We build welding cells for makers of steel frames and furniture, and weld most seams by hand today.
We need a six-axis arc-welding robot with its torch, wire feeder and wire spool, standing on its own floor platform; control cabinet and welding source exist.

1. Payload: 3 kg at the tool flange on top of the torch, centred up to 100 mm off the flange axis.
2. Reach: at least 1,300 mm from the turning axis to the wrist centre.
3. Speeds: turn 220, shoulder 200, elbow 220, roll 410, bend 410 and twist 610°/s. Turn ±170°, roll ±150°, twist ±200°.
4. The wire tip returns to a taught point within ±0.1 mm.
5. Welding: 200 A without end, 350 A at 33% duty; 1.2 mm wire at 15 m/min or more; shielding gas. No welding current may reach the arm.
6. Spools: 332 mm across, 103 wide, bore 52, drive hole 44.5 off centre, 15 kg full.
7. We weld inside frames among clamps. Nothing loose may catch ahead of the elbow.
8. A torch that strikes something must stop the robot before it bends.
9. Platform: at most 1,750 x 1,000 mm on the floor with its anchors (M12). Its outer frame bears a fitter's step, 1 kN anywhere.
10. Total mass with a full spool: at most 280 kg.
11. A replacement arm must fit the same platform without re-teaching, and customers' pads with four M16 threads on a 260 mm square.
12. Supplies: 200 V three-phase servo power, 24 V and 5 V from the cabinet; a 13 mm bayonet welding plug, and 24 V for the feeder, from the source; gas by 8 mm hose. All plug in at one place that doesn't move.
13. Surroundings: spatter and grinding dust, 5 to 40 °C.
14. Volume: 300 a year. Cost: at most €15,000 each, without cabinet and source.

**Design reasoning**

**What the arm must hold up**

Reach sets the links: 150 mm forward to the shoulder, 614 to the elbow, then 200 up and 640 forward to the wrist. That gives 150 + 614 + √(200² + 640²) = 1,434 mm.

The worst static case is the arm stretched level. I estimate 10 kg for the lower arm and 46 kg beyond the elbow, including feeder, torch and payload. The shoulder then holds (10 × 0.31 + 46 × 0.614 + 12.4 kg m about the elbow) × 9.81 = about 430 N m.

**Where wire, current and cables run**

| Choice | Taken | Alternative, and why it loses |
|---|---|---|
| Torch cable | through the forearm and wrist | Outside, its loop catches on clamps |
| Feeder | behind the elbow | On the turning body, the wire is pushed about 3 m instead of 1.3 m |
| Spool | on the turning body | Beside the feeder, its 21 kg with holder adds about 100 N m: 530 of the shoulder's 578 |
| Turn axis | hollow reducer, motor beside it | With the motor on the axis, all lines must loop round the base through ±170° |
| Wrist motors | in the root of the fork | At the elbow they need two nested tubes through the roll axis, with bearings and gears at both ends: costlier than two belts |

The torch cable (about 16 mm) and the wrist motors' bundle (about 7.5 mm) lie side by side in the roll axis's 30 mm bore. This sizes the roll reducer: a hollow unit with a 36 mm bore, far stronger than the load asks.

**Six axes, need against supply**

Ratings assume 75% efficiency and three times overload, capped by the gearing.

| Axis | Need, N m | Motor and reduction | Rated / peak, N m |
|---|---|---|---|
| Turn | acceleration only | 1.5 kW, 97.6:1 | 349 / 1,048 |
| Shoulder | 430 | 2 kW, 121:1 | 578 / 1,500 |
| Elbow | 122 | 750 W, 121:1 | 167 / 412 |
| Roll | about 12 | 400 W, 80.4:1 | 76 / 216 |
| Bend | 10.6 | 100 W, 77.8:1 | 16 / 34 |
| Twist | about 3.2 | 100 W, 43.9:1 | 6 / 12 |

Stretched out, 46 kg at about 1.05 m is 51 kg m² about the turn axis. Peak torque brings that to 220°/s in 0.19 s. About 510 N m tilts the turn reducer's main bearings; their rating must be confirmed when ordering.

The lower arm is aluminium, held to the shoulder by six M14. At 50 kN each and a friction of 0.15, they carry 6 × 50 × 0.15 × 46 mm = 2,070 N m against the 1,500 peak. A bare screw head would press the aluminium with 317 MPa; 26 mm hardened washers bring this to 146 MPa.

**A twist axis with a hole in it**

The flange needs a 42 mm bore for the torch cable's swivel. The roll axis's reducer is 147 mm across and has only a 36 mm bore, while the fork's prongs stand 108 mm apart. So twist uses a belt, a bevel pair on the bend axis and a spur pair round the bore.

These gears have play. The spur pair's 0.04 mm at 33.6 mm radius and the bevels' 0.04 mm at 12 mm, divided by 4.94, give about 0.11 mm at the wire tip, which lies 60 mm off the axis. The bevels are shimmed for this. The spur gears are hobbed on their finished seats and nitrided, so that no quench distorts them.

**Cables that twist**

The trunk lies on the turn axis for 208 mm, so ±170° twists it by at most 817° a metre. The wrist bundle takes ±150° over 200 mm, or 750°. Ordinary cores won't do; fine-stranded PTFE cores and thin ropes are taken to bear 830°. An acetal liner keeps the cables off the steel in the roll axis. A swivel at the torch takes up the twist axis. From it a thin lead, 65 mm long, runs to the shock sensor's switch. Open beside the torch, it would catch on clamps, so an acetal shell covers it, held to the torch mount by two M4. Mount and switch stand 76 mm apart; the shell is 82 mm long and laps over the switch.

**Keeping 350 A out of the bearings**

350 A at 33% duty heats like 201 A. Eleven ropes of 6 mm² carry the current to the feeder at about 3 A/mm². Feed plate, rolls and guides are live, so a 16 mm phenolic plinth stands under them, and a laminate flange and pinion and plastic bushes part the feed motor from them. A laminate mount insulates the torch from the flange.

The feed motor gives 1.2 × 36/20 / 0.0146 = 148 N on the wire, at 19.4 m/min.

A bought shock sensor trips at 60 N. At the nozzle's end, 167 mm from the neck's clamp, that is 10 N m, or 36 MPa in the brass neck.

**Made for 300 a year**

Die-casting tools would weigh heavily on 300 sets, and welded links would need much fitting round their cable rooms. Sand casting with cores gives hollow links from cheap patterns. It asks for draft, core openings and machined seats.

| Pieces | Material | Process |
|---|---|---|
| Platform | S235 | sawn tube and laser-cut plate, welded |
| Base | cast iron | sand cast, milled |
| Turning body, lower arm, elbow, fork, wrist body | A356 aluminium | sand cast, milled |
| Turn and roll gears | 16MnCr5 | turned, hobbed, case-hardened |
| Twist spur gears | 42CrMo4 | turned, hobbed, nitrided |
| Shafts, sleeves, tool flange | C45 | turned |
| Brackets, feeder case, clamps | steel, stainless steel | laser-cut or punched, bent |
| Feed rolls | O1 tool steel | turned, hardened, ground |
| Insulators, sensor lead's shell | phenolic laminate, acetal | turned, milled |
| Torch | brass, copper; its strut 7075 aluminium | turned, milled, bent |

Motors, reducers, bearings, belts, shock sensor and torch cable are bought.

**Platform and exchange**

The rails are 50 x 75 x 3 tube. A 1 kN step in mid-span stresses an end rail to about 13 MPa and a side rail, over 1,234 mm between legs, to about 23 MPa. A fitter at the robot steps on the deck too. Its widest bay is 495 x 700 mm. Taken as resting on its edges, with 1 kN on a 100 mm circle in its middle, the 4 mm sheet sees 3 × 1,000 / (2π × 4²) × 3.18 = 95 MPa; 2 mm would see 380, past the steel's 235. The sheet is welded to the pad as well, so that no edge hangs free beside the base. The shoulder's peak torque, taken sideways, pulls 1,500 / 0.858 = 1,750 N on one side's two anchors, before the robot's weight helps.

The base stands on a pad with four M16 on the 260 square, a round dowel and a diamond pin. The diamond pin lets the holes' distance vary, so any base goes on any pad.

**Assembly and service**

The platform is welded first, then its pad is tapped and reamed. Turning body and base are joined round the turn reducer and set on the dowels. Motors, lower arm, elbow and fork follow. The wrist slides between the prongs with one bend bearing already in it; the bend axis's sleeve, and its trunnion with the other bearing, enter from outside. The bevels are shimmed before the nose closes the gears. Then come belts, feeder, torch, harness, covers and, last, the spool with its holder.

All supplies plug into a panel at the back of the fixed base. The torch cable wears: with the torch and the feeder's hood off, one M6 screw and a small signal plug free its pin, and the cable draws out forward.

**Check against the brief**

| Need | Verdict |
|---|---|
| 1 Payload | static torque met at every axis, with estimated masses; the turn reducer's tilting load to be confirmed |
| 2 Reach | met: 1,434 mm |
| 3 Speeds and travel | met by motor speeds and ratios: 277, 223, 248, 448, 463 and 820°/s; cable life at the ends of travel to be tested |
| 4 ±0.1 mm | missed on paper: twist gears alone use 0.11 of the 0.2 mm band, and the turn gears' play adds 0.12 / 72 / 32.54 × 1,950 = 0.10 mm at full stretch; the turn pair must get less play, then be tested |
| 5 Welding | wire speed met: 19.4 m/min; heating, insulation and wire grip to be tested |
| 6 Spool | met: 50.2 mm hub in the 52 bore, pin at 44.5 mm, 103 mm up to the nut; 21 kg, 80 mm out, bend the 126 x 5 mm mast at 31 of 235 MPa |
| 7 Nothing loose | the sensor lead beside the torch lies under its shell; how far the torch cable bows out at full bend is to be tested |
| 8 Collision | to be tested; neck at 36 MPa as the sensor trips, but the robot's run-on must be worked out and lie within the sensor's give |
| 9 Platform | met: 1,570 x 904 mm; the step adds only about 13 and 23 MPa to the rails (with all 258 kg and the 1,500 N m on one side rail too, about 140 of 235), and the deck bears it at 95 MPa |
| 10 Mass | met on paper: 258 kg of 280, partly estimated; castings and bought parts must be weighed |
| 11 Exchange | pattern met; re-teaching not yet avoided: the diamond pin's 0.06 mm of play, 176 mm from the round pin, is 0.44 mm at the wrist; it needs a closer head, or each arm a measured base frame, then to be tested |
| 12 Supplies | met, at one fixed panel |
| 13 Surroundings | to be tested; the servomotors are IP67 |
| 14 Cost | not costed; sand castings, stock tube and a ready-made torch cable serve it, but quotes must be summed against the €15,000 before release |

Weak spots, open until the buyer says whether the existing controller can do both:
- The arm meets the platform before the shoulder's forward end of travel, so the controller must hold it clear.
- The twist motor must be corrected whenever the bend axis moves.

design.py (build123d, millimetres) builds the pieces and their assembly, and ends with product, the parts list, where each made piece names the folder of its shop programs. Its other words: bodies: what moves as one, the first standing still; joins: how the copies of a body hold; joints: a tree, each at 0 in the pose drawn; couples: gears, screws, belts and cables; springs: their two ends; cables: drawn only; order: each copy with the way it comes from, and how far; show: about six seconds of the product at work; stands: false if it is held, hung or bolted down; mounted: what a wall, door or bench holds; yearly: how many are made in a year; spec: the ratings, loads, sizes and flows of such a product; drives: what moves each axis; tools: tool points with their payload; harnesses: wires and cables with their ends, holds and runs, cut to length. Part 1 of 6:

FILE: design.py
"""Six-axis hollow-arm welding robot with torch, wire feeder and spool, on a welded platform."""
import math
from bisect import bisect
from functools import cache
from itertools import accumulate
from typing import NamedTuple

from build123d import *


# ---------------------------------------------------------------- Axes
FOOT = 140  # mounting face above the floor
SHOULDER_X, SHOULDER_Z = 150, 450  # J2 from the foot of J1
ARM_LENGTH = 614  # J2 to J3
ROLL_Z = 200  # J3 to the J4 line
WRIST_X = 640  # J3 to J5, along the J4 line
ARM_Y = -78  # output faces of J2 and J3
ARM_LEAN, ELBOW_LIFT, WRIST_DROP = 23, 3, 64

EAST, WEST, FAR, NEAR, UP, DOWN = (1, 0, 0), (-1, 0, 0), (0, 1, 0), (0, -1, 0), (0, 0, 1), (0, 0, -1)


def at(x, y, z, way=UP):
    """A frame at a point with its z along way; its x stays the link's x, or is the link's y."""
    return Location(Plane((x, y, z), x_dir=FAR if way[0] else EAST, z_dir=way))


FLIP = Rot(180, 0, 0)
BASE = Pos(0, 0, FOOT)
SHOULDER = BASE * Pos(SHOULDER_X, 0, SHOULDER_Z) * Rot(0, -ARM_LEAN, 0)
LOWER = SHOULDER * at(0, ARM_Y, 0, NEAR) * Rot(0, 0, 90)  # x up the arm, y to its back, z outward
ELBOW = SHOULDER * Pos(0, 0, ARM_LENGTH) * Rot(0, -ELBOW_LIFT, 0)
FORK = ELBOW * Pos(0, 0, ROLL_Z)
WRIST = FORK * Pos(WRIST_X, 0, 0) * Rot(0, WRIST_DROP, 0)

# ---------------------------------------------------------------- Common features
DRAFT = 1.2  # sand castings
LEAD_IN = 0.5
SLIP = 0.04  # comes off a spigot that slides into an H7 seat
PRESS = 0.012  # k5 on a shaft, N6 in a bore, for a bearing ring that turns under its load
CLAMP_GAP = 0.2  # stays open beside a bearing ring, so that the screws clamp the ring
DRILL_POINT = math.tan(math.radians(20))
ON_END = (Align.CENTER, Align.CENTER, Align.MIN)
PITCH = {3: 0.5, 4: 0.7, 5: 0.8, 6: 1, 8: 1.25, 10: 1.5, 12: 1.75, 14: 2, 16: 2}
CLEARANCE = {3: 3.4, 4: 4.5, 5: 5.5, 6: 6.6, 8: 9, 10: 11, 14: 15.5, 16: 18}  # ISO 273
HEAD = {3: 5.5, 4: 7, 5: 8.5, 6: 10, 8: 13, 10: 16, 12: 18, 14: 21, 16: 24}  # ISO 4762
HEX_KEY = {3: 2.5, 4: 3, 5: 4, 6: 5, 8: 6, 10: 8, 12: 10, 14: 12, 16: 14}
COUNTERBORE = {3: 6.5, 4: 8, 5: 10, 6: 11, 8: 15, 10: 18, 14: 24, 16: 30}


def polar(r, angle):
    return r * math.cos(math.radians(angle)), r * math.sin(math.radians(angle))


def circle(count, pcd, start=0):
    return [polar(pcd / 2, start + k * 360 / count) for k in range(count)]


def grid(xs, ys):
    return [(x, y) for x in xs for y in ys]


def both_sides(half):
    """Completes an outline that is symmetric about its x axis."""
    return [*half, *[(x, -y, *r) for x, y, *r in half[::-1]]]


def outline(corners, inset=0):
    """A face from corners (x, y) or (x, y, radius), moved inward by inset."""
    points = [Vector(c[0], c[1]) for c in corners]
    hand = math.copysign(1, sum(points[k - 1].cross(p).Z for k, p in enumerate(points)))
    turns = []
    for k, p in enumerate(points):
        a, b = (points[k - 1] - p).normalized(), (points[(k + 1) % len(points)] - p).normalized()
        half, middle, convex = math.acos(a.dot(b)) / 2, (a + b).normalized(), math.copysign(1, b.cross(a).Z) * hand
        p = p + middle * (convex * inset / math.sin(half))
        r = max(corners[k][2] - convex * inset, 1) if len(corners[k]) > 2 else 0
        turns.append([p + a * (r / math.tan(half)), p + middle * (r / math.sin(half) - r), p + b * (r / math.tan(half))])
    turns = turns if hand > 0 else [t[::-1] for t in turns[::-1]]
    edges = []
    for k, turn in enumerate(turns):
        if (turn[0] - turns[k - 1][2]).length > 1e-6:
            edges.append(Edge.make_line(turns[k - 1][2], turn[0]))
        if (turn[0] - turn[2]).length > 1e-6:
            edges.append(Edge.make_three_point_arc(*turn))
    return Face(Wire(edges))


def oblong(x0, x1, y0, y1, *radius):
    return [(x0, y0, *radius), (x1, y0, *radius), (x1, y1, *radius), (x0, y1, *radius)]


def disc(d, x=0, y=0, seam=0):
    return Pos(x, y) * Rot(0, 0, seam) * Face(Wire.make_circle(d / 2))


def prism(face, low, high, plane=Plane.XY):
    return Solid.extrude(plane.offset(low) * face, plane.z_dir * (high - low))


def across(face, y0, y1):
    """A side outline (x, z) drawn out from y0 to y1."""
    return prism(face, -y1, -y0, Plane.XZ)


def slab(face, up, down=0, edge=(0, 0), plane=Plane.XY, draft=DRAFT):
    """An outline drawn out to both sides of a parting plane, with draft and rounded edges."""
    with BuildPart() as body:
        for height, radius, way in ((up, edge[0], 1), (down, edge[1], -1)):
            if height:
                half = Solid.extrude_taper(face, (0, 0, height), draft)
                half = half.fillet(radius, half.faces().sort_by(Axis.Z)[-1].edges()) if radius else half
                add(plane * (half if way > 0 else half.mirror(Plane.XY)))
    return body.part.solid()


def chamfered(steps):
    """The (r, z) corners of a turned section from its steps (diameter, z) or (diameter, z, chamfer)."""
    points, out = [Vector(s[0] / 2, s[1]) for s in steps], []
    for k, p in enumerate(points):
        ends = [p + (q - p).normalized() * steps[k][2] for q in (points[k - 1], points[(k + 1) % len(points)])] if len(steps[k]) > 2 else [p]
        out += [(e.X, e.Y) for e in ends]
    return out


def section(steps):
    return Plane.XZ * Face(Wire.make_polygon(chamfered(steps)))


def tube(bore, outside, z0, z1, *edge):
    return [(bore, z0), (outside, z0, *edge), (outside, z1, *edge), (bore, z1)]


def turned(steps, place=Location()):
    return place * Solid.revolve(section(steps), 360, Axis.Z)


def bent(path, t, x0, x1):
    """Sheet t thick along x, folded along the mid-line corners (y, z, inside radius)."""
    points, sides = [Vector(p[0], p[1]) for p in path], {1: [], -1: []}
    ways = [(b - a).normalized() for a, b in zip(points, points[1:])]
    for k, p in enumerate(points):
        a, b = ways[max(k - 1, 0)], ways[min(k, len(ways) - 1)]
        left = Vector(-a.Y - b.Y, a.X + b.X) / (1 + a.dot(b))
        for side, corners in sides.items():
            q = p + left * (side * t / 2)
            corners.append((q.X, q.Y, *[r + t * (a.cross(b).Z * side < 0) for r in path[k][2:]]))
    return prism(outline(sides[1] + sides[-1][::-1]), x0, x1, Plane.YZ)


BACKLASH = 0.06  # off each tooth, ahead of a reducer
FINE_BACKLASH = 0.02  # off each tooth of J6, whose spur gears are hobbed on their finished seats and then nitrided, not quenched; their flanks see 670 MPa at the rated torque and bear 1,000


def flank(module, teeth, steps, backlash):
    """(radius, half the tooth's angle) up a 20 degree involute flank."""
    pitch, involute = module * teeth / 2, lambda a: math.tan(a) - a
    base, root, tip = pitch * math.cos(math.radians(20)), pitch - 1.25 * module, pitch + module
    half = (math.pi * module / 2 - backlash) / (2 * pitch) + involute(math.radians(20))
    radii = [max(base, root) + (tip - max(base, root)) * (k / steps) ** 1.5 for k in range(steps + 1)]
    return [(r, math.degrees(half - involute(math.acos(min(base / r, 1))))) for r in [root] * (root < base) + radii]


def tooth_gaps(module, teeth, z0, z1, backlash=BACKLASH):
    """What the hob takes out of a blank; one tooth stands on +x."""
    side, edges, step = flank(module, teeth, 2, backlash), [], 360 / teeth
    for k in range(teeth):
        rising, falling = [polar(r, k * step - a) for r, a in side], [polar(r, k * step + a) for r, a in side]
        for points in (rising, falling):
            edges += [Edge.make_three_point_arc(*points[-3:]), *[Edge.make_line(*points[:2])] * (len(points) > 3)]
        crest = polar(side[-1][0] + 0.3, k * step)
        edges += [Edge.make_line(rising[-1], crest), Edge.make_line(crest, falling[-1]), Edge.make_line(falling[0], polar(side[0][0], (k + 1) * step - side[0][1]))]
    return prism(Face(Wire.make_circle(side[-1][0] + 1), [Wire(edges)]), z0, z1)


def keyway(shaft, key, z0, z1):
    """DIN 6885 keyway in a hub."""
    return prism(outline(oblong(0, shaft / 2 + key / 2 - 0.2, -key / 2, key / 2)), z0, z1)


def flats(spans):
    """What a flat on +x takes off a shaft: distance from the axis, from, to."""
    return [prism(outline(oblong(x, 10, -10, 10)), z0, z1) for x, z0, z1 in spans]


def hexagon(flats, z0, z1):
    return prism(outline(circle(6, flats / math.cos(math.radians(30)))), z0, z1)


class Bore(NamedTuple):
    """A round hole from its mouth down its frame's -z. kind: through, blind, flat, seat (H7, with lead-in), funnel, tap, or countersink (the mouth of a hole made before)."""
    place: Location
    d: float
    depth: float
    kind: str = "through"

    def steps(self):
        d, z = self.d, -self.depth
        if self.kind == "tap":
            core, floor = d - PITCH[d], z - 2 * PITCH[d]
            return [(0, 0), (d, 0), (d, z), (core, z), (core, floor), (0, floor - core / 2 * DRILL_POINT)]
        lead_in = [(d + 2 * LEAD_IN, 0), (d, -LEAD_IN)]
        mouth = {"seat": lead_in, "countersink": lead_in, "funnel": [(3 * d, 0), (d, -d)]}.get(self.kind, [(d, 0)])
        return [(0, 0), *mouth, (d, z), (0, z - d / 2 * DRILL_POINT * (self.kind in ("blind", "through")))]


def drill(holes):
    """Cuts the holes into the piece that is being built."""
    for d in sorted({h.d for h in holes}, reverse=True):
        add([turned(h.steps(), h.place) for h in holes if h.d == d], mode=Mode.SUBTRACT)


def threads(holes):
    return [{"male": False, "d": h.d, "pitch": PITCH[h.d], "from": h.place.position, "to": (h.place * Pos(0, 0, -h.depth)).position} for h in holes if h.kind == "tap"]


class Screws:
    """A pattern of like screws: their heads bear on a face, and they pass grip before their thread begins."""
    seats = {}

    def __init__(self, d, length, grip, face, points):
        self.d, self.length, self.grip, self.face, self.points = d, length, grip, face, points
        self.places = [face * Pos(*p) for p in points]
        name = f"Screw M{d}x{length}"
        taken = Screws.seats.setdefault(name, [])
        self.names = [f"{name}-{len(taken) + k + 1}" for k in range(len(points))]
        taken += self.places

    def holes(self, piece, z, d, depth, kind):
        return [Bore(piece.inverse() * p * Pos(0, 0, z), d, depth, kind) for p in self.places]

    def clear(self, piece, sunk=0):
        """Clearance holes, counterbored if sunk, for the piece that stands at that place."""
        return self.holes(piece, sunk, COUNTERBORE[self.d], sunk, "flat") * bool(sunk) + self.holes(piece, 0, CLEARANCE[self.d], self.grip, "through")

    def tapped(self, piece, through=0):
        return self.holes(piece, -self.grip, self.d, (through or self.length - self.grip) + 2 * PITCH[self.d], "tap")


# ---------------------------------------------------------------- Standard parts
def make_screw(d, length):
    """ISO 4762."""
    with BuildPart() as screw:
        revolve(section([(0, -length), (d, -length, min(0.12 * d, 0.6)), (d, 0), (HEAD[d], 0), (HEAD[d], d, 0.1 * d), (0, d)]), Axis.Z)
        add(hexagon(HEX_KEY[d], 0.45 * d, d), mode=Mode.SUBTRACT)
    return screw.part


def screws(d, length):
    screw = make_screw(d, length)
    return [place * screw for place in Screws.seats[f"Screw M{d}x{length}"]]


def make_set_screw(d, length):
    """ISO 4026."""
    with BuildPart() as screw:
        revolve(section([(0, -length), (d, -length, 0.12 * d), (d, 0), (0, 0)]), Axis.Z)
        add(hexagon(d / 2, -d / 2, 0), mode=Mode.SUBTRACT)
    return screw.part


def make_nut(d, flats, height):
    with BuildPart() as nut:
        add(hexagon(flats, 0, height))
        Hole(d / 2)
    return nut.part


def make_ring(bore, outside, width):
    """Washers, pins and the outline of coil springs."""
    with BuildPart() as ring:
        revolve(section(tube(bore, outside, 0, width)), Axis.Z)
    return ring.part


def raceway(bore, outside, width, play=0, shield=0):
    d = bore + 0.32 * (outside - bore) + play
    return [(d, shield), (d, 0.35 * width), (d - 0.2 * width, width / 2), (d, 0.65 * width), (d, width - shield)]


def make_inner_ring(bore, outside, width):
    with BuildPart() as ring:
        revolve(section([(bore, width, 0.2), (bore, 0, 0.2), *raceway(bore, outside, width)]), Axis.Z)
    return ring.part


def make_outer_ring(bore, outside, width):
    """With its rollers or balls, behind their shields."""
    rim = bore + 0.7 * (outside - bore)
    with BuildPart() as ring:
        revolve(section([(rim, 0.3), (rim, 0), (outside, 0, 0.2), (outside, width, 0.2), (rim, width), (rim, width - 0.3), *raceway(bore, outside, width, 0.04, 0.3)[::-1]]), Axis.Z)
    return ring.part


def make_shaft_seal(bore, outside, width):
    """DIN 3760, open side on z = 0."""
    t = min(2, (outside - bore) / 7)
    with BuildPart() as seal:
        revolve(section([(bore, t / 2), (bore + 2 * t, t / 2), (bore + 2.5 * t, width - t), (outside - 2 * t, width - t), (outside - 2 * t, 0), (outside, 0, t / 4), (outside, width, t / 4), (bore + t, width), (bore, 1.5 * t)]), Axis.Z)
    return seal.part


def make_o_ring(bore, cord):
    with BuildPart() as ring:
        Torus((bore + cord) / 2, cord / 2)
    return ring.part


def make_grommet(hole, bore, panel):
    with BuildPart() as grommet:
        revolve(section([(bore, -2), (hole + 4, -2, 1), (hole + 4, 0), (hole, 0), (hole, panel), (hole + 4, panel), (hole + 4, panel + 2, 1), (bore, panel + 2)]), Axis.Z)
    return grommet.part


class Motor(NamedTuple):
    """An AC servomotor. Its flange lies on z = 0, its shaft points to -z and its sockets to +x."""
    watts: int
    torque: float  # rated, up to 3,000 rpm
    top_rpm: int
    grams: int
    flange: float
    plate: float
    pilot: float
    pilot_h: float
    pcd: float
    screw: int
    shaft: float
    shaft_l: float
    key: float
    stator_end: float
    brake_end: float
    length: float
    socket: float  # how far the sockets stand out

    def bolts(self):
        return circle(4, self.pcd, 45)

    def mouths(self):
        """Of the power and brake socket, and of the encoder socket."""
        return [at(self.flange / 2 + self.socket, 0, z, EAST) for z in ((self.stator_end + self.brake_end) / 2, (self.brake_end + self.length) / 2)]

    def end_thread(self):
        return [Bore(at(0, 0, -self.shaft_l, DOWN), 6, 16, "tap")] * (self.shaft > 15)

    def frame(self, z0, z1):
        """The square frame with its corners cut back for the flange screws."""
        half, notch = self.flange / 2, self.bolts()[0][0] - HEAD[self.screw] / 2 - 1
        corner = [(half, notch, 1), (notch, notch, HEAD[self.screw] / 2 + 1), (notch, half, 1)]
        return prism(outline(both_sides([*corner, *[(-x, y, r) for x, y, r in corner[::-1]]])), z0, z1)


TURN_MOTOR = Motor(1500, 4.77, 4500, 7000, 130, 12, 110, 5, 145, 8, 22, 44, 6, 88, 122, 150, 12)
SHOULDER_MOTOR = Motor(2000, 6.37, 4500, 9000, 130, 12, 110, 5, 145, 8, 22, 44, 6, 118, 152, 180, 12)
ELBOW_MOTOR = Motor(750, 2.39, 5000, 3200, 80, 8, 70, 3, 90, 6, 19, 35, 6, 82, 112, 140, 10)
ROLL_MOTOR = Motor(400, 1.27, 6000, 1700, 60, 7, 50, 3, 70, 5, 14, 30, 5, 68, 94, 116, 4)
WRIST_MOTOR = Motor(100, 0.32, 6000, 700, 40, 5, 30, 2.5, 46, 4, 8, 25, 0, 52, 80, 100, 3)


def motor_socket(m, k):
    if m.socket < 10:
        return turned(tube(0, (12, 10)[k], -m.socket - 0.1 * m.flange, 0, LEAD_IN), m.mouths()[k])
    d = (21, 15)[k or m.watts < 1000]
    return turned([(0, 0), (d - 2, 0, 0.5), (d - 2, 3 - m.socket), (d + 5, 3 - m.socket), (d + 5, -m.socket - 0.1 * m.flange), (0, -m.socket - 0.1 * m.flange)], m.mouths()[k])


def make_motor_stator(m):
    with BuildPart() as stator:
        with BuildSketch():
            RectangleRounded(m.flange, m.flange, m.screw)
            with Locations(*m.bolts()):
                Circle(CLEARANCE[m.screw] / 2, mode=Mode.SUBTRACT)
        extrude(amount=m.plate)
        add(m.frame(m.plate, m.stator_end))
        with Locations((0, 0, (m.plate + m.stator_end) / 2)), PolarLocations(m.flange / 2, 4), GridLocations(0, m.flange / 9, 1, 5 if m.flange > 60 else 3):
            Box(m.flange / 20, m.flange / 20, 0.8 * (m.stator_end - m.plate), mode=Mode.SUBTRACT)  # cooling grooves
        revolve(section([(0, -m.pilot_h), (m.pilot - SLIP, -m.pilot_h, LEAD_IN), (m.pilot - SLIP, 0), (0, 0)]), Axis.Z)
        Hole(m.shaft / 2 + 2.05)
        add(turned(tube(0, m.flange / 2 + 1, m.plate + 3, m.stator_end - 5)), mode=Mode.SUBTRACT)
    return stator.part


def make_motor_rotor(m):
    collar = -m.pilot_h - 1
    with BuildPart() as rotor:
        revolve(section([(0, -m.shaft_l), (m.shaft, -m.shaft_l, LEAD_IN), (m.shaft, collar), (m.shaft + 4, collar), (m.shaft + 4, m.brake_end + 6), (0, m.brake_end + 6)]), Axis.Z)
        add(turned(tube(0, m.flange / 2, m.plate + 3.1, m.stator_end - 5.1)))  # magnets
        add(turned(tube(0, 0.6 * m.flange, m.stator_end + 1, m.stator_end + 4)))  # brake disc
        add(turned(tube(0, 0.5 * m.flange, m.brake_end + 5, m.brake_end + 6)))  # code disc
        if m.key:
            add(prism(outline(oblong(0, m.shaft / 2 + m.key / 2 - 0.5, -m.key / 2, m.key / 2)), 2 - m.shaft_l, collar - 3))
        else:
            add(prism(outline(oblong(m.shaft / 2 - 0.5, m.shaft, -4, 4)), -m.shaft_l, 8 - m.shaft_l), mode=Mode.SUBTRACT)  # flat
        drill(m.end_thread())
    return rotor.part


def make_motor_brake(m):
    with BuildPart() as brake:
        add(m.frame(m.stator_end, m.brake_end))
        add(motor_socket(m, 0))
        add(turned([(0, m.stator_end), (0.6 * m.flange + 1, m.stator_end), (0.6 * m.flange + 1, m.stator_end + 4.3), (m.shaft + 5, m.stator_end + 4.3), (m.shaft + 5, m.brake_end), (0, m.brake_end)]), mode=Mode.SUBTRACT)
    return brake.part


def make_motor_encoder(m):
    with BuildPart() as encoder:
        revolve(section([(0.6 * m.flange, m.brake_end), (0.86 * m.flange, m.brake_end), (0.86 * m.flange, m.length, 2), (0, m.length), (0, m.brake_end + 8), (0.6 * m.flange, m.brake_end + 8)]), Axis.Z)
        add(motor_socket(m, 1))
    return encoder.part


class Cycloid(NamedTuple):
    """A two-stage cycloidal reducer with its own main bearings and output seal. Its output face lies on z = 0."""
    output: float
    body: float
    flange: float
    flange_from: float
    flange_to: float
    length: float
    bore: float


def make_reducer_case(r, holes):
    with BuildPart() as case:
        revolve(section([(r.output + 0.2, 4), (r.body - SLIP, 4, 1), (r.body - SLIP, r.flange_from), (r.flange, r.flange_from, 1), (r.flange, r.flange_to, 1),
                         (r.body - SLIP, r.flange_to), (r.body - SLIP, r.length, 1), (r.output + 0.2, r.length)]), Axis.Z)
        drill(holes)
    return case.part


def make_reducer_carrier(r, holes):
    with BuildPart() as carrier:
        revolve(section(tube(r.bore, r.output - SLIP, 0, r.length, LEAD_IN)), Axis.Z)
        drill(holes)
    return carrier.part


def make_input_gear(m, hub, stem, length):
    """The reducer's own input gear, bored and keyed for the motor, in the motor's frame."""
    collar, floor = -m.pilot_h - 1, -m.shaft_l - 1
    with BuildPart() as gear:
        revolve(section([(6.6, -length), (stem, -length, 1), (stem, floor - 5), (hub, floor - 5, 1.5), (hub, collar, LEAD_IN), (m.shaft, collar), (m.shaft, floor), (6.6, floor)]), Axis.Z)
        add(keyway(m.shaft, m.key, floor, collar), mode=Mode.SUBTRACT)
    return gear.part


CLAMP_T = 1.5
TRUNK_D, TRUNK_SCREWS, TRUNK_CLAMP_W = 22, [(0, -31), (0, 31)], 20
LEAD_D, LEAD_SCREWS, LEAD_CLAMP_W = 17, [(0, -19), (0, 19)], 18
SLEEVE_D = 25.5  # the grey sleeve
TIE_T, TIE_W, TIE_BRACKET_W, TIE_RISE = 2, 12, 26, 28
TIE_BRACKET = [(-7, 1), (10, 1, 2), (10, TIE_RISE - 1, 2), (22, TIE_RISE - 1)]
TIE_ANGLE = [(-6, 1), (10, 1, 2), (10, 16)]


def saddle(d, width, fixings, screw):
    side, top, reach = (d + CLAMP_T) / 2, d + CLAMP_T / 2, fixings[1][1] + 8
    with BuildPart() as clamp:
        add(bent([(-reach, CLAMP_T / 2), (-side, CLAMP_T / 2, CLAMP_T), (-side, top, d / 2 - 1), (side, top, d / 2 - 1), (side, CLAMP_T / 2, CLAMP_T), (reach, CLAMP_T / 2)], CLAMP_T, -width / 2, width / 2))
        with Locations(*fixings):
            Hole(CLEARANCE[screw] / 2)
    return clamp.part


def make_trunk_clamp():
    return saddle(TRUNK_D, TRUNK_CLAMP_W, TRUNK_SCREWS, 6)


def make_arm_clamp():
    return saddle(SLEEVE_D, TRUNK_CLAMP_W, TRUNK_SCREWS, 6)


def make_lead_clamp():
    return saddle(LEAD_D, LEAD_CLAMP_W, LEAD_SCREWS, 4)


def make_tie_bracket():
    with BuildPart() as bracket:
        add(bent(TIE_BRACKET, TIE_T, -TIE_BRACKET_W / 2, TIE_BRACKET_W / 2))
        Hole(CLEARANCE[4] / 2)
    return bracket.part


def make_tie_angle():
    with BuildPart() as angle:
        add(bent(TIE_ANGLE, TIE_T, -TIE_W / 2, TIE_W / 2))
        Hole(CLEARANCE[4] / 2)
    return angle.part


# ---------------------------------------------------------------- Outer shapes of the castings
DRUM_D, DRUM_H, FLANGE_H, BASE_PARTING = 286, 160, 22, 12
BOX_X, BOX_TOP, BOX_HALF = -312, 146, 96  # connector box
BOX_PLAN = both_sides([(BOX_X, -BOX_HALF), (-240, -BOX_HALF, 12), (-207, -114, 20), (-60, -114)])
FLANGE_PLAN = both_sides([(-209, -108, 6), (-158, -152, 20), (150, -152, 20)])
STOP_HALF, J1_STOP_RADIUS = 9, 151
STOP_PAD = oblong(-265, -136, -STOP_HALF, STOP_HALF, 3)
FOOT_RELIEF = (70, 140, 3)  # half length, from the middle, depth


@cache
def base_skin():
    parting = Plane.XY.offset(BASE_PARTING)
    with BuildPart() as skin:
        add(slab(outline(BOX_PLAN), BOX_TOP - BASE_PARTING, plane=parting))
        fillet(skin.edges().group_by(Axis.Z)[-1].filter_by(lambda e: abs(e.center().Y) > 50), 8)
        extrude(skin.faces().sort_by(Axis.X)[0], amount=4, dir=WEST)
        split(bisect_by=Plane.YZ.offset(BOX_X))  # panel face
        add(slab(disc(DRUM_D, seam=180), DRUM_H - BASE_PARTING, plane=parting))
        fillet(skin.edges(Select.NEW), 10)
        add(slab(outline(FLANGE_PLAN), FLANGE_H - BASE_PARTING, BASE_PARTING, (2, 0), parting))
        add(slab(outline(STOP_PAD), DRUM_H - BOX_TOP + 2, plane=Plane.XY.offset(BOX_TOP - 2)))
    return skin.part


TABLE_D, TABLE_Z, DECK_Z, TUB_TOP = 320, 165, 190, 296
SKIRT_D, SKIRT_Z, WELL_FLOOR = 254, 118, 184
TUB_NEAR, TUB_FAR = -162, 112
RING_D, RING_NEAR, RING_FAR = 212, -72, 24
TUB_SIDE = [(-240, TUB_TOP + 10), (-236, 175), (66, 175, 24), (84, 208, 24), (-14, TUB_TOP + 10)]
TUB_PLAN = [(-244, 0), (-238, TUB_NEAR, 50), (100, TUB_NEAR), (100, 0), (-70, 0), (-74, TUB_FAR), (-240, TUB_FAR, 30)]
MOUND = [(172, 0, 314), (215, 6, 304), (255, 20, 276), (290, 45, 222), (318, 76, 150), (336, 96, 70)]  # z, centre x, diameter
UPRIGHT = [(-40, 167, 18), (150, 167, 18), (170, 238, 150), (254, 428, 24), (150, 480, 30), (51, 450, 20), (56, 372, 80), (-40, 262, 20)]
UPRIGHT_NEAR, UPRIGHT_FAR = -66, RING_FAR - 4
MOTOR_PAD, MOTOR_PAD_Y = oblong(-70, 70, TABLE_Z + 1, DECK_Z + 6, 4), 166
TAIL_LUG = oblong(-265, -225, 177, 193, 3)
STOP_BOSS = oblong(136, TABLE_D / 2 + 1, TABLE_Z, 196, 3)
STOP_RADIUS, STOP_ANGLES = 124, (-68, 216)  # J2 stop lugs


@cache
def body_skin():
    with BuildPart() as skin:
        loft([Pos(0, 0, z) * disc(d, x, seam=180) for z, x, d in MOUND])
        add(slab(outline(UPRIGHT), -UPRIGHT_NEAR, UPRIGHT_FAR, (14, 10), Plane.XZ))
        add(slab(disc(RING_D, SHOULDER_X, SHOULDER_Z, -110), -RING_NEAR, RING_FAR, (3, 6), Plane.XZ))
        revolve(section([(0, SKIRT_Z), (SKIRT_D, SKIRT_Z), (SKIRT_D, TABLE_Z, 3), (TABLE_D, TABLE_Z), (TABLE_D, 178, 2), (0, 182)]), Axis.Z)
        add(slab(outline(TUB_SIDE), 170, 120, plane=Plane.XZ) & prism(outline(TUB_PLAN), 160, TUB_TOP))
        add(slab(outline(MOTOR_PAD), 0, MOTOR_PAD_Y, (0, 2), Plane.XZ, 0.3))
        add(slab(outline(TAIL_LUG), 30, 30, plane=Plane.XZ))
        add(slab(outline(STOP_BOSS), 18, 18, plane=Plane.XZ))
        for angle in STOP_ANGLES:
            add(slab(Pos(SHOULDER_X, SHOULDER_Z) * Rot(0, 0, angle) * outline(oblong(100, STOP_RADIUS + 12, -15, 15, 5)), 75, 0, (2, 0), Plane.XZ))
    return skin.part


# Lower arm: x along it, front and back, inner and outer face, fullness of the front and of the back corner. Depths
ARM_PARTING = 14
ARM_ROWS = [(0, -96, 96, 1, 34, 6, 6), (71, -81, 101, 1, 52, 5, 6), (126, -62, 102, 1, 80, 3.6, 6), (181, -50, 103, 1, 93, 2.8, 6), (235, -41, 103, 1, 95, 2.5, 6),
            (290, -37, 101, 1, 95, 2.5, 6), (345, -37, 98, 1, 94, 2.5, 6), (399, -40, 94, 1, 93, 2.6, 6), (454, -48, 89, 1, 88, 3.2, 6), (508, -59, 83, 1, 68, 4.4, 6),
            (560, -69, 78, 1, 44, 6, 6), (ARM_LENGTH, -74, 74, 1, 33, 6, 6)]
ARM_ROOM = [(120, -8, 72, 9, 70, 4, 4), (181, -38, 93, 9, 84, 2.8, 6), (235, -32, 94, 9, 86, 2.5, 6), (290, -28, 92, 9, 86, 2.5, 6), (345, -28, 89, 9, 85, 2.5, 6),
            (399, -30, 85, 9, 84, 2.6, 6), (444, -32, 78, 9, 80, 3.2, 6), (500, -14, 56, 9, 66, 4, 4)]


def arm_section(x, y0, y1, z0, z1, front, back, slope):
    """The outline across the lower arm: two full arches that lean in from the parting."""
    y, half, edges = (y0 + y1) / 2, (y1 - y0) / 2, []
    for high in (z1 - ARM_PARTING, z0 - ARM_PARTING):
        lean, fine = min(slope * abs(high), 0.6 * half), []
        for k in range(401):
            c, s = polar(1, k * 180 / 400)
            power = 2 / (front if c < 0 < high else back)
            rise = s ** power if 0 < k < 400 else 0
            fine.append(Vector(x, y + (half - lean * rise) * math.copysign(abs(c) ** power, c), ARM_PARTING + high * rise))
        run = [0, *accumulate((b - a).length for a, b in zip(fine, fine[1:]))]
        spots = [(bisect(run, s) - 1, s) for s in (run[-1] * k / 16 for k in range(1, 16))]
        points = [fine[0], *(fine[i] + (fine[i + 1] - fine[i]) * ((s - run[i]) / (run[i + 1] - run[i])) for i, s in spots), fine[-1]]
        ways = [Vector(0, -lean, way * high).normalized() * (run[-1] / 16) for way in (1, -1)]
        edges.append(Edge.make_spline(points, ways, parameters=list(range(17)), scale=False))
    return Wire(edges)


def hub_rows(row, way):
    """Rows that close the arm round the hub at that row."""
    x, _, r, z0, z1, *full = row
    return [(x + way * r * math.sqrt(1 - f * f), -r * f, r * f, *(ARM_PARTING + (z - ARM_PARTING) * (1 - 1.3 * (1 - f) ** 4) for z in (z0, z1)), *full)
            for f in (0.99, 0.97, 0.93, 0.87, 0.8, 0.7, 0.6, 0.5, 0.4, 0.3, 0.2, 0.12)][::way]


def arm_loft(rows, count):
    """A smooth body through the rows, lofted at even steps."""
    steps = [math.hypot(b[0] - a[0], 1.5 * max(abs(v - u) for u, v in zip(a[1:5], b[1:5]))) for a, b in zip(rows, rows[1:])]
    rates = [[(v - u) / h for u, v in zip(a, b)] for a, b, h in zip(rows, rows[1:], steps)]
    slopes = [rates[0], *([2 * p * q / (p + q) if p * q > 0 else 0 for p, q in zip(a, b)] for a, b in zip(rates, rates[1:])), rates[-1]]
    run, even = [0, *accumulate(steps)], []
    for i in range(count):
        s = i * run[-1] / (count - 1)
        k = min(bisect(run, s), len(steps)) - 1
        t, h = (s - run[k]) / steps[k], steps[k]
        even.append([(1 + 2 * t) * (1 - t) ** 2 * a + t * (1 - t) ** 2 * h * p + t * t * (3 - 2 * t) * b + t * t * (t - 1) * h * q for a, b, p, q in zip(rows[k], rows[k + 1], slopes[k], slopes[k + 1])])
    near = [(even[max(k - 1, 0)], even[min(k + 1, count - 1)]) for k in range(count)]
    steep = [min(math.hypot(1, (b[2] - a[2]) / (b[0] - a[0])), 4) for a, b in near]
    return Solid.make_loft([arm_section(*row, math.tan(math.radians(2)) * s) for row, s in zip(even, steep)])


@cache
def arm_skin():
    return arm_loft([*hub_rows(ARM_ROWS[0], -1), *ARM_ROWS, *hub_rows(ARM_ROWS[-1], 1)], 48)


BARREL_D, BARREL_REAR, BARREL_FRONT, BULKHEAD_X = 156, 54, 262, 152
ELBOW_NEAR, ELBOW_FAR, DOME_Y, J3_MOTOR_Y, BRACKET_X = -72, 16, -82, 20, -87  # widths
J4_CENTRES = 60
ELBOW_SIDE = [(-84, -52, 30), (-48, -85, 40), (58, -85, 16), (246, 110, 30), (252, 200, 14), (72, 200, 14), (72, 94, 12), (-60, 97, 14), (-62, 62, 12), (-84, 44, 14)]
DOME_SIDE = [(92, 108, 44), (247, 108, 62), (247, 276, 56), (92, 276, 44)]
SPOUT_ROOT, SPOUT_ANGLE, SPOUT_LENGTH, SPOUT_HALF = (140, 156), -131, 66, 31
BRACKET_PAD = oblong(-62, 12, -46, 42, 6)
PORT_BOSS, PORT_Y = oblong(67, 96, 186, 240, 9), -76
NECK_RIB, RIB_H = [(99, -21, 6), (232, 117, 6), (222, 127, 6), (89, -11, 6)], 75
TRANSPORT_BOSSES, RIM_BOSSES = [(11, 85), (92, 1)], [(130, 274), (197, 276)]
ROLL_AXIS = at(0, 0, ROLL_Z, EAST)


@cache
def elbow_skin():
    with BuildPart() as gear_case:
        add(turned(tube(0, BARREL_D, 140, BARREL_FRONT), ROLL_AXIS))
        add(turned([(0, 140), (94, 140), (94, 190), (60, 212), (0, 232)], Pos(0, J4_CENTRES, 0) * ROLL_AXIS))  # round the J4 pinion
        split(bisect_by=Plane((BULKHEAD_X - 4.5, 0, 0), z_dir=(*polar(1, -DRAFT), 0)))
    with BuildPart() as skin:
        add(turned([(0, BARREL_REAR), (124, BARREL_REAR), (148, 76), (152, BULKHEAD_X), (0, BULKHEAD_X)], ROLL_AXIS))
        split(bisect_by=Plane.XZ.offset(-ELBOW_FAR))  # the J4 motor lies beside this flat
        add(gear_case.part)
        add(slab(outline(ELBOW_SIDE), -ELBOW_NEAR - 2, ELBOW_FAR, (10, 8), Plane.XZ))
        add(slab(disc(160), -ELBOW_NEAR, plane=Plane.XZ))
        add(slab(disc(124), 0, J3_MOTOR_Y, plane=Plane.XZ))
        add(slab(outline(DOME_SIDE, -1), -DOME_Y, plane=Plane.XZ))
        add(prism(outline(BRACKET_PAD), BRACKET_X, -70, Plane.YZ))
        add(slab(outline(PORT_BOSS), -PORT_Y, plane=Plane.XZ))  # boss of the spare ports
        add(slab(outline(NECK_RIB), RIB_H, edge=(3, 0), plane=Plane.XZ))
        add([slab(disc(28, *p), RIB_H + 1, edge=(2, 0), plane=Plane.XZ) for p in TRANSPORT_BOSSES])
        add([slab(disc(22, *p), -DOME_Y - 2, edge=(5, 0), plane=Plane.XZ) for p in RIM_BOSSES])
    return skin.part


DOME_H, DOME_WALL = 74, 4


def dome_body(inset):
    spout = Pos(*SPOUT_ROOT) * Rot(0, 0, SPOUT_ANGLE)
    with BuildPart() as mouth:
        add(slab(spout * outline(oblong(-20, 120, -SPOUT_HALF, SPOUT_HALF, 26), inset), DOME_H - 1 - inset, edge=(18 - inset, 0), draft=3))
        split(bisect_by=Plane(spout * at(SPOUT_LENGTH + 4 * inset, 0, 0, WEST) * Rot(-2, 0, 0)))
    with BuildPart() as body:
        add(slab(outline(DOME_SIDE, inset + 1), DOME_H - inset, edge=(20 - inset, 0), draft=11))
        add(mouth.part)
        if not inset:
            fillet(body.edges(Select.NEW), 4)
    return body.part


FORK_ROOT, PRONG_IN, PRONG_PAD, PRONG_OUT, COVER_OUT = 264, 54, 63, 76, 95  # widths
FORK_SIDE = [(FORK_ROOT + 1, -20, 14), (322, -20, 22), (358, 9, 70), (470, -8, 500), (699, -71, 55), (701, 49.5, 55), (410, 103, 380), (FORK_ROOT + 1, 98, 26)]
CHIN = [(FORK_ROOT - 2, 148, -77, 73), (275, 147, -69, 62), (290, 146, -55, 46), (310, 145, -37, 30), (340, 144, -16, 22), (380, 142, 3, 20), (400, 140, 10, 20)]  # x, width, underside, corner
ZERO_MARKS = [(474, 86), (478, -4)]
WRIST_MARK = oblong(692, 707, -2, 20, 2)


@cache
def fork_skin():
    with BuildPart() as skin:
        loft([Plane.YZ.offset(x) * outline(oblong(-w / 2, w / 2, low, 76, r)) for x, w, low, r in CHIN])
        split(bisect_by=Plane.YZ.offset(FORK_ROOT))
        add(slab(outline(FORK_SIDE, -1), PRONG_OUT, PRONG_OUT, plane=Plane.XZ))
        add([slab(disc(22, *p), PRONG_OUT - 3, PRONG_OUT - 3, (3, 3), Plane.XZ) for p in ZERO_MARKS])
        add(slab(outline(WRIST_MARK), PRONG_OUT - 8, PRONG_OUT - 8, plane=Plane.XZ))
    return skin.part


CHEEK, CHEEK_D, GEARBOX_D, GEARBOX_REAR, GEARBOX_FACE, NOSE_FACE = 52, 104, 124, 46, 66, 88


@cache
def wrist_skin():
    with BuildPart() as skin:
        add(turned([(0, GEARBOX_REAR - 4), (GEARBOX_D, GEARBOX_REAR + 2, 4), (GEARBOX_D, GEARBOX_FACE), (0, GEARBOX_FACE)], at(0, 0, 0, EAST)))
        add(slab(outline(both_sides([(-CHEEK_D / 2, -CHEEK_D / 2, 50), (20, -CHEEK_D / 2, 48), (GEARBOX_FACE - 8, -30, 4)])), CHEEK, CHEEK, plane=Plane.XZ))
        Box(300, 2 * CHEEK, 300, mode=Mode.INTERSECT)
    return skin.part


# ---------------------------------------------------------------- Platform
PLATFORM_L, PLATFORM_X, LEG_H, LEG_SPAN = 1570, -90, 85, 1234
PLATFORM_W = 800
RAIL_W, RAIL_H, TUBE_WALL = 50, 75, 3
LEG_W, SOLE_T, SOLE_L, DECK_T = 80, 8, 110, 4
BEARER_W, BEARER_H = 100, 50
PAD_X, PAD_L, PAD_W, PAD_T, PAD_EDGE = -30, 400, 340, 24, 0.5
INNER_W, INNER_L = PLATFORM_W - 2 * RAIL_W, PLATFORM_L - 2 * RAIL_W
LEGS = [Pos(PLATFORM_X + x * LEG_SPAN / 2, y * (PLATFORM_W - RAIL_W) / 2) * Rot(0, 0, 90 - 90 * y) for x, y in grid((-1, 1), (-1, 1))]  # each sole's anchor hole lies outside the rail
SPOT_FACE = 2
BASE_BOLTS = Screws(16, 40, FLANGE_H - SPOT_FACE, BASE * Pos(0, 0, FLANGE_H - SPOT_FACE), grid((-130, 130), (-130, 130)))
DOWELS, DOWEL_D, DOWEL_L = [(138, -88), (138, 88)], 12, 30
# The second pin is a diamond with its lands across the line of the pins, so that any base goes on any pad
DOWEL_SUNK, BASE_DIAMOND_HEAD, BASE_DIAMOND_LAND = 14, 11.94, 2
LUG_T, LOCK_WASHER_T = 1, 0.6  # under the earth screws
EARTH_STACK = LUG_T + LOCK_WASHER_T
PAD_EARTH_SCREW = Screws(5, 12, EARTH_STACK, BASE * Pos(0, 0, EARTH_STACK), [(-215, 150)])
PAD_HOLES = [*BASE_BOLTS.tapped(BASE, PAD_T), *[Bore(at(*p, -PAD_T, DOWN), BASE_BOLTS.d, 1, "countersink") for p in BASE_BOLTS.points],
             *PAD_EARTH_SCREW.tapped(BASE), *[Bore(Pos(*p), DOWEL_D, DOWEL_L / 2, "seat") for p in DOWELS]]
VENT_D = 6


def vent(h):
    return [Bore(at(0, 0, -h / 2, DOWN), VENT_D, TUBE_WALL + 1)]


def box_tube(w, h, length):
    with BuildPart() as box:
        with BuildSketch(Plane.YZ):
            RectangleRounded(w, h, 2 * TUBE_WALL)
            RectangleRounded(w - 2 * TUBE_WALL, h - 2 * TUBE_WALL, TUBE_WALL, mode=Mode.SUBTRACT)
        extrude(amount=length / 2, both=True)
        drill(vent(h))
    return box.part


def make_side_rail():
    return box_tube(RAIL_W, RAIL_H, PLATFORM_L - 2 * TUBE_WALL)


def make_end_rail():
    return box_tube(RAIL_W, RAIL_H, INNER_W)


def make_bearer():
    return box_tube(BEARER_W, BEARER_H, INNER_W)


def make_leg():
    return box_tube(LEG_W, RAIL_W, LEG_H - SOLE_T)


def make_rail_cap():
    with BuildPart() as cap:
        with BuildSketch():
            RectangleRounded(RAIL_W, RAIL_H, 2 * TUBE_WALL)
        extrude(amount=TUBE_WALL)
    return cap.part


def make_sole_plate():
    with BuildPart() as sole:
        with BuildSketch(), Locations((0, 22)):
            RectangleRounded(LEG_W + 10, SOLE_L, 6)
        extrude(amount=SOLE_T)
        with Locations((0, 54)):
            Hole(7)  # M12 floor anchor
    return sole.part


def make_deck():
    with BuildPart() as deck:
        with BuildSketch():
            with Locations((PLATFORM_X, 0)):
                Rectangle(INNER_L, INNER_W)
            with Locations((PAD_X, 0)):
                Rectangle(PAD_L, PAD_W, mode=Mode.SUBTRACT)
        extrude(amount=DECK_T)
    return deck.part


def make_robot_pad():
    with BuildPart() as pad:
        with BuildSketch(), Locations((PAD_X, 0)):
            Rectangle(PAD_L, PAD_W)
        extrude(amount=-PAD_T)
        chamfer(pad.edges().filter_by(Plane.XY), PAD_EDGE)
        drill(PAD_HOLES + [Bore(Pos(*p), DOWEL_D - 0.2, DOWEL_L / 2, "blind") for p in DOWELS])
    return pad.part


# ---------------------------------------------------------------- Base and J1; all that lies inside
J1_REDUCER, J1_RATIO = Cycloid(160, 182, 222, 28, 46, 66, 57), 32.54
FLOOR_UNDER, FLOOR_TOP = 58, 72
J1 = BASE * Pos(0, 0, FLOOR_TOP)
J1_MODULE, J1_WHEEL_TEETH, J1_PINION_TEETH = 1.5, 96, 32
J1_CENTRES = J1_MODULE * (J1_WHEEL_TEETH + J1_PINION_TEETH) / 2
J1_MOTOR = BASE * Pos(0, J1_CENTRES, DECK_Z) * Rot(0, 0, 90)  # its sockets face away from the trunk
J1_ROTOR = J1_MOTOR * Rot(0, 0, 180 / J1_PINION_TEETH)
J1_PINION_AT = J1_ROTOR * Pos(0, 0, -45)
J1_WHEEL_AT = J1 * Pos(0, 0, 74)
J1_BEARING_Z, J1_SEAL_Z = 163, 175
RING_BEARING, CROSSED_ROLLER = (60, 78, 10), (60, 90, 13)
J1_SEAL = (50, 72, 8)
CABLE_TUBE_AT = BASE * Pos(0, 0, FLOOR_UNDER - 4)
PANEL_T = 4
PANEL_AT = BASE * at(BOX_X, 0, (BASE_PARTING + BOX_TOP) / 2, WEST) * Rot(0, 0, 180)  # x toward the viewer, y up
BASE_CLAMP_X = -162
BASE_CLAMP = BASE * Pos(BASE_CLAMP_X, 0, FLANGE_H)
DRIVER_PLUGS = [Pos(BASE_CLAMP_X, y, BOX_TOP) for _, y in TRUNK_SCREWS]  # with J1 turned aside, a straight driver reaches the clamp through their holes

J1_OUTPUT_SCREWS = Screws(10, 30, FLOOR_TOP - FLOOR_UNDER, BASE * at(0, 0, FLOOR_UNDER, DOWN), circle(9, 130))
J1_CASE_SCREWS = Screws(10, 35, 18, J1 * at(0, 0, J1_REDUCER.flange_from, DOWN), circle(8, 204, 22.5))
J1_WHEEL_SCREWS = Screws(5, 16, 9, J1_WHEEL_AT * Pos(0, 0, 9), circle(6, 88))
J1_MOTOR_SCREWS = Screws(8, 25, TURN_MOTOR.plate, J1_MOTOR * Pos(0, 0, TURN_MOTOR.plate), TURN_MOTOR.bolts())
J1_END_SCREW = Screws(6, 16, 3, J1_PINION_AT * at(0, 0, -2, DOWN), [(0, 0)])
TUBE_SCREWS = Screws(4, 12, 4, CABLE_TUBE_AT * FLIP, circle(4, 68, 45))
PANEL_SCREWS = Screws(5, 12, PANEL_T, PANEL_AT * Pos(0, 0, PANEL_T), grid((-84, 0, 84), (-58, 58)))
BASE_EARTH_SCREW = Screws(5, 12, PANEL_T + EARTH_STACK, PANEL_AT * Pos(0, 0, PANEL_T + EARTH_STACK), [(-86, 0)])
LOCK_WASHERS = [s.places[0] * Pos(0, 0, -EARTH_STACK) for s in (BASE_EARTH_SCREW, PAD_EARTH_SCREW)]
BASE_CLAMP_SCREWS = Screws(6, 12, CLAMP_T, BASE_CLAMP * Pos(0, 0, CLAMP_T), TRUNK_SCREWS)
J1_STOP_SCREW = Screws(12, 20, 0, BASE * at(0, 0, TABLE_Z, DOWN), [(J1_STOP_RADIUS, 0)])  # meets a buffer on the connector box at 171 degrees
J1_BUFFER = (20, 10, 5)
J1_BUFFERS = [BASE * at(-J1_STOP_RADIUS - 2, side[1] * STOP_HALF, BOX_TOP - 2, side) * Rot(0, 0, turn) * Rot(-DRAFT, 0, 0) * Pos(0, DRUM_H - BOX_TOP + 2 - J1_BUFFER[1] / 2) for side, turn in ((NEAR, 0), (FAR, 180))]

BASE_HOLES = [Bore(at(0, 0, FLOOR_TOP + 3), J1_REDUCER.output, 3, "seat"), Bore(at(0, 0, FLOOR_UNDER, DOWN), 50, 15, "seat"),
              *BASE_BOLTS.clear(BASE, SPOT_FACE), *J1_OUTPUT_SCREWS.clear(BASE), *TUBE_SCREWS.tapped(BASE), *PANEL_SCREWS.tapped(BASE), *BASE_EARTH_SCREW.tapped(BASE),
              *[Bore(at(BASE_CLAMP_X, y, 0, DOWN), 6, FLANGE_H + 2, "tap") for _, y in TRUNK_SCREWS], *[Bore(p, 10, 10, "tap") for p in DRIVER_PLUGS],
              *[Bore(at(*p, 0, DOWN), DOWEL_D, FLANGE_H + 1, "seat") for p in DOWELS]]
DRAINS = [Bore(Pos(*p, FLOOR_TOP), 6.6, 12) for p in circle(6, 222, 30)]  # from the reducer's well; they also hold the casting on the mill


def base_rooms():
    """The reducer's well, and the cable way from the panel to below J1."""
    with BuildPart() as well:
        revolve(section([(0, FLOOR_TOP + 3), (176, FLOOR_TOP + 3), (178, FLOOR_TOP), (264, FLOOR_TOP, 4), (264, DRUM_H + 30), (0, DRUM_H + 30)]), Axis.Z)
    with BuildPart() as way:
        revolve(section([(0, -30), (268, -30), (268, FLOOR_UNDER + 3, 4), (158, FLOOR_UNDER + 3), (156, FLOOR_UNDER), (0, FLOOR_UNDER)]), Axis.Z)
        add(prism(outline(BOX_PLAN, 9), BASE_PARTING + 7, BOX_TOP - 7) - turned(tube(0, DRUM_D - 4, 0, DRUM_H)) - Pos(BOX_X, 0, 0) * Solid.make_box(36, 400, 400, Plane((-18, -200, -200))))
        add(prism(outline(oblong(-79, 79, 28, 130, 8)), BOX_X - 30, BOX_X + 20, Plane.YZ))
        add(prism(outline(oblong(-50, 50, -30, 56, 8)), BASE_CLAMP_X + 12, -110, Plane.YZ))
        add(prism(outline(oblong(BASE_CLAMP_X - 12, BASE_CLAMP_X + 12, -42, 42, 5)), 0, FLANGE_H), mode=Mode.SUBTRACT)  # clamp boss
    return [well.part, way.part]


def make_base():
    with BuildPart() as base:
        add(base_skin())
        add(base_rooms(), mode=Mode.SUBTRACT)
        half, side, depth = FOOT_RELIEF
        add([Rot(0, 0, turn) * prism(outline(oblong(-half, half, side, side + 40, 10)), 0, depth) for turn in (0, 180)], mode=Mode.SUBTRACT)
        drill(BASE_HOLES + DRAINS)
    return base.part


def make_j1_buffer():
    with BuildPart() as buffer:
        Box(*J1_BUFFER, align=ON_END)
    return buffer.part


CABLE_TUBE = [(44, 7), (46, 3), (50, 0.8), (56, 0), (80, 0, LEAD_IN), (80, 4, LEAD_IN), (50 - SLIP, 4), (50 - SLIP, 138, LEAD_IN), (48, 138), (45.2, 136), (44, 132)]  # bell mouths for the sleeved trunk
CABLE_TUBE_HOLES = TUBE_SCREWS.clear(CABLE_TUBE_AT)


def make_cable_tube():
    with BuildPart() as pipe:
        revolve(section(CABLE_TUBE), Axis.Z)
        drill(CABLE_TUBE_HOLES)
    return pipe.part


J1_CARRIER_HOLES = [Bore(at(0, 0, J1_REDUCER.length), 72.2, 16.2, "flat"), *J1_OUTPUT_SCREWS.tapped(J1)]
J1_SUN_HOLES = J1_WHEEL_SCREWS.tapped(J1)

def make_j1_sun():
    """The reducer's own centre pinion."""
    with BuildPart() as sun:
        revolve(section([(53, 50), (72, 50, 1), (72, 67), (100, 67), (100, 74), (60 - SLIP, 74), (60 - SLIP, 77, LEAD_IN), (53, 77)]), Axis.Z)
        drill(J1_SUN_HOLES)
    return sun.part


J1_WHEEL_W, J1_PINION_W = 14, 16
J1_WHEEL_TIP, J1_PINION_TIP = J1_MODULE * (J1_WHEEL_TEETH + 2), J1_MODULE * (J1_PINION_TEETH + 2)
CENTRE_GEAR = [(53, 3.5), (60, 3.5), (60, 0, LEAD_IN), (J1_WHEEL_TIP, 0), (J1_WHEEL_TIP, J1_WHEEL_W), (65, J1_WHEEL_W), (65, 17), (60 + PRESS, 17), (60 + PRESS, 27, LEAD_IN), (53, 27)]
CENTRE_GEAR_HOLES = J1_WHEEL_SCREWS.clear(J1_WHEEL_AT, 5)
J1_PINION = [(22, 0, LEAD_IN), (J1_PINION_TIP, 0), (J1_PINION_TIP, J1_PINION_W), (36, J1_PINION_W), (36, 39, LEAD_IN), (22, 39, LEAD_IN)]


def make_centre_gear():
    with BuildPart() as gear:
        revolve(section(CENTRE_GEAR), Axis.Z)
        drill(CENTRE_GEAR_HOLES)
        add(tooth_gaps(J1_MODULE, J1_WHEEL_TEETH, 0, J1_WHEEL_W), mode=Mode.SUBTRACT)
    return gear.part


def make_j1_pinion():
    with BuildPart() as gear:
        revolve(section(J1_PINION), Axis.Z)
        add(tooth_gaps(J1_MODULE, J1_PINION_TEETH, 0, J1_PINION_W), mode=Mode.SUBTRACT)
        add(keyway(TURN_MOTOR.shaft, TURN_MOTOR.key, 0, 39), mode=Mode.SUBTRACT)
    return gear.part


INLETS = [PANEL_AT * Pos(x, 0, PANEL_T) for x in (57, 10)]  # motor power and brakes; encoders
INLET_LENGTHS, INLET_W, INLET_CUTOUT_W, INLET_FLANGE = (113, 93), 43, 35, 4.5  # bulkhead housings, sizes 16 B and 10 B
INLET_FIXINGS = [grid((-16, 16), (5 - length / 2, length / 2 - 5)) for length in INLET_LENGTHS]
INLET_SCREWS = [Screws(4, 8, INLET_FLANGE, place * Pos(0, 0, INLET_FLANGE), points) for place, points in zip(INLETS, INLET_FIXINGS)]
WELD_INLET, CONTROL_SOCKET, GAS_INLET = (PANEL_AT * Pos(*p, PANEL_T) for p in ((-64, 34), (-36, 27), (-21.5, 42)))
WELD_INLET_HOLE, WELD_INLET_BACK, SOCKET_HOLE, GAS_INLET_HOLE, GAS_INLET_BACK = 20, -26, 16, 10, -22
WELD_KEY = oblong(0, 12.5, -2.5, 2.5)  # lies in a notch of the panel and takes the bayonet's torque
SOCKET_FLAT, PANEL_PLAY = 7, 0.1
SIGNAL_PINS = grid([4.2 * (k - 2.5) for k in range(6)], [6.6 * (k - 3) for k in range(7)])
# The power insert has a module of three 40 A and four 10 A contacts for each of J1 to J3, and a fourth of 10 A contacts alone
MODULES = [15 * (k - 1.5) for k in range(4)]
HEAVY_PINS = [(x, y - 3) for y in MODULES[:3] for x in (-9, 0, 9)]
LIGHT_PINS = [*[(x, y + 4) for y in MODULES[:3] for x in (-9, -3, 3, 9)], *[(4.2 * (k - (count - 1) / 2), MODULES[3] + y) for y, count in ((-4, 6), (0, 5), (4, 6)) for k in range(count)]]
BOARD_W, BOARD_H, BOARD_T, STANDOFF_H = 56, 62, 1.6, 10
BOARD_AT = PANEL_AT * Pos(-47, -16, -STANDOFF_H) * Rot(0, 180, 0)
BOARD_FIXINGS = grid((-23.5, 23.5), (-26.5, 26.5))
CELL_Y, CELL_PEGS = -12, (-8.5, 8.5)  # cell holder and its locating holes
BOARD_SCREWS = Screws(3, 6, BOARD_T, BOARD_AT * Pos(0, 0, BOARD_T), BOARD_FIXINGS)
STANDOFFS = [BOARD_AT * Pos(*p, -STANDOFF_H) for p in BOARD_FIXINGS]
PANEL_THREADS = [*[h for s in INLET_SCREWS for h in s.tapped(PANEL_AT, PANEL_T)], *[Bore(PANEL_AT.inverse() * p * at(0, 0, -PANEL_T, DOWN), 3, PANEL_T + 1, "tap") for p in STANDOFFS]]


def on_panel(place):
    return PANEL_AT.inverse() * place * Pos(0, 0, -PANEL_T)


def panel_blank():
    with BuildPart() as panel:
        with BuildSketch():
            RectangleRounded(186, 132, 8)
            for place, length in zip(INLETS, INLET_LENGTHS):
                with Locations(on_panel(place)):
                    RectangleRounded(INLET_CUTOUT_W, length - 27, 2, mode=Mode.SUBTRACT)
            add(on_panel(WELD_INLET) * (disc(WELD_INLET_HOLE + 2 * PANEL_PLAY) + outline(WELD_KEY, -PANEL_PLAY)), mode=Mode.SUBTRACT)
            add(on_panel(CONTROL_SOCKET) * (disc(SOCKET_HOLE + 2 * PANEL_PLAY) - outline(oblong(SOCKET_FLAT + PANEL_PLAY, 10, -10, 10))), mode=Mode.SUBTRACT)
            add(on_panel(GAS_INLET) * disc(GAS_INLET_HOLE + 2 * PANEL_PLAY), mode=Mode.SUBTRACT)
        extrude(amount=PANEL_T)
        drill(PANEL_SCREWS.clear(PANEL_AT) + BASE_EARTH_SCREW.clear(PANEL_AT))
    return panel.part


def make_connector_panel():
    with BuildPart() as panel:
        add(panel_blank())
        drill(PANEL_THREADS)
    return panel.part


def make_inlet(length, fixings, pins):
    """Heavy-duty bulkhead connector with its insert and two locking levers."""
    lever = [(14, 8, 3), (26, 8, 3), (36, 30, 3), (50, 38, 3), (46, 50, 3), (24, 44, 3), (26, 36, 1)]
    spread = (length - min(INLET_LENGTHS)) / 4
    with BuildPart() as inlet:
        with BuildSketch():
            RectangleRounded(INLET_W, length, 4)
            with Locations(*fixings):
                Circle(CLEARANCE[4] / 2, mode=Mode.SUBTRACT)
        extrude(amount=INLET_FLANGE)
        with BuildSketch():
            RectangleRounded(INLET_W, length - 20, 5)
        extrude(amount=29)
        with BuildSketch():
            RectangleRounded(INLET_CUTOUT_W - 1, length - 29, 2)
        extrude(amount=-12)
        with BuildSketch(Plane.XY.offset(29)):
            RectangleRounded(36, length - 27, 2)
            RectangleRounded(28, length - 41, 2, mode=Mode.SUBTRACT)
            for d, spots in pins.items():
                with Locations(*spots):
                    Circle(d / 2)
        extrude(amount=-10, mode=Mode.SUBTRACT)
        for way in (1, -1):
            for x0, x1 in ((-23, -21.5), (21.5, 23)):
                add(prism(outline([(way * (y + spread), z, r) for y, z, r in lever]), x0, x1, Plane.YZ))
            add(prism(disc(7, way * (30 + spread), 41), -22, 22, Plane.YZ))
    return inlet.part


def make_weld_inlet():
    """Shrouded bayonet socket for the source's plug, with a screw clamp at its back."""
    with BuildPart() as inlet:
        revolve(section([(0, 2), (13, 2), (13, 24), (28, 24, 2), (28, 0), (WELD_INLET_HOLE, 0), (WELD_INLET_HOLE, -12), (17, -12), (17, WELD_INLET_BACK, LEAD_IN), (0, WELD_INLET_BACK)]), Axis.Z)
        add(prism(outline(WELD_KEY), LEAD_IN - PANEL_T, 0))
    return inlet.part


def make_control_socket():
    with BuildPart() as socket:
        revolve(section([(0, 6), (13, 6), (13, 18), (17, 18, LEAD_IN), (17, 3), (22, 3), (22, 0), (SOCKET_HOLE, 0), (SOCKET_HOLE, -14), (0, -14)]), Axis.Z)
        add(flats([(SOCKET_FLAT, -14, 0)]), mode=Mode.SUBTRACT)
    return socket.part


def make_gas_inlet():
    """Bulkhead union: a barb for the bottle's hose outside, a push-in socket inside."""
    with BuildPart() as inlet:
        revolve(section([(0, GAS_INLET_BACK), (8.6, GAS_INLET_BACK, LEAD_IN), (8.6, -11), (GAS_INLET_HOLE, -11), (GAS_INLET_HOLE, 0), (8, 0), (8, 12), (10, 12), (8, 18), (10, 18), (8, 24), (0, 24)]), Axis.Z)
        add(hexagon(13, 0, 5))
        Hole(2)
    return inlet.part


STANDOFF_THREAD = [Bore(Pos(0, 0, STANDOFF_H), 3, 6, "tap")]


def make_standoff():
    with BuildPart() as standoff:
        add(hexagon(5.5, 0, STANDOFF_H))
        add(turned(tube(0, 3, -PANEL_T, 0)))
        drill(STANDOFF_THREAD)
    return standoff.part


def make_encoder_board():
    with BuildPart() as board:
        with BuildSketch():
            Rectangle(BOARD_W, BOARD_H)
            with Locations(*BOARD_FIXINGS, *[(x, CELL_Y) for x in CELL_PEGS]):
                Circle(1.6, mode=Mode.SUBTRACT)
        extrude(amount=BOARD_T)
    return board.part


# ---------------------------------------------------------------- Turning body and J2; all that lies inside or on the far side
J2_REDUCER, J2_RATIO = Cycloid(128, 152, 183, 16, 38, 69.5, 36), 121
J2 = BASE * at(SHOULDER_X, ARM_Y, SHOULDER_Z, FAR)
J2_OUTPUT = LOWER * FLIP
J2_MOTOR = BASE * at(SHOULDER_X, RING_FAR, SHOULDER_Z, FAR) * Rot(0, 0, 180)
J2_SEAL, J2_GEAR_L = (35, 52, 7), 82
J2_SEAL_AT = J2_MOTOR * Pos(0, 0, -16)
COVER_T, BRACKET_T = 2, 5
CABLE_COVER_AT = BASE * at(0, TUB_NEAR, 0, NEAR)
CABLE_COVER = [(-186, 294, 2), (-5, 294, 14), (81, 208, 22), (65, 179, 22), (-186, 179, 22)]
LEAD_EXIT, SPARE_EXIT = (-139, 264), (-26, 264)
TUB_CLAMP_X, TUB_CLAMP_Z, TUB_CLAMP_TILT = -91, 270, 60  # the trunk rises on the J1 axis to above the tub, and comes down into this clamp
TUB_CLAMP = BASE * Pos(TUB_CLAMP_X, 0, TUB_CLAMP_Z) * Rot(0, -TUB_CLAMP_TILT, 0)
TUB_SEAT = [(TUB_CLAMP_X + x, TUB_CLAMP_Z + z) for x, z in (polar(r, TUB_CLAMP_TILT) for r in (12, -12))]
TUB_POST = [(-73, 170), (-73, TUB_SEAT[0][1], 5), *TUB_SEAT, (TUB_SEAT[1][0], 170)]
GALLERY_Y = -116
GALLERY_CLAMP = BASE * at(-42, GALLERY_Y, 238, NEAR) * Rot(0, 0, 25)
TRUNK_EXIT = Pos(20, GALLERY_Y - 15, 272) * Rot(0, 52, 0)
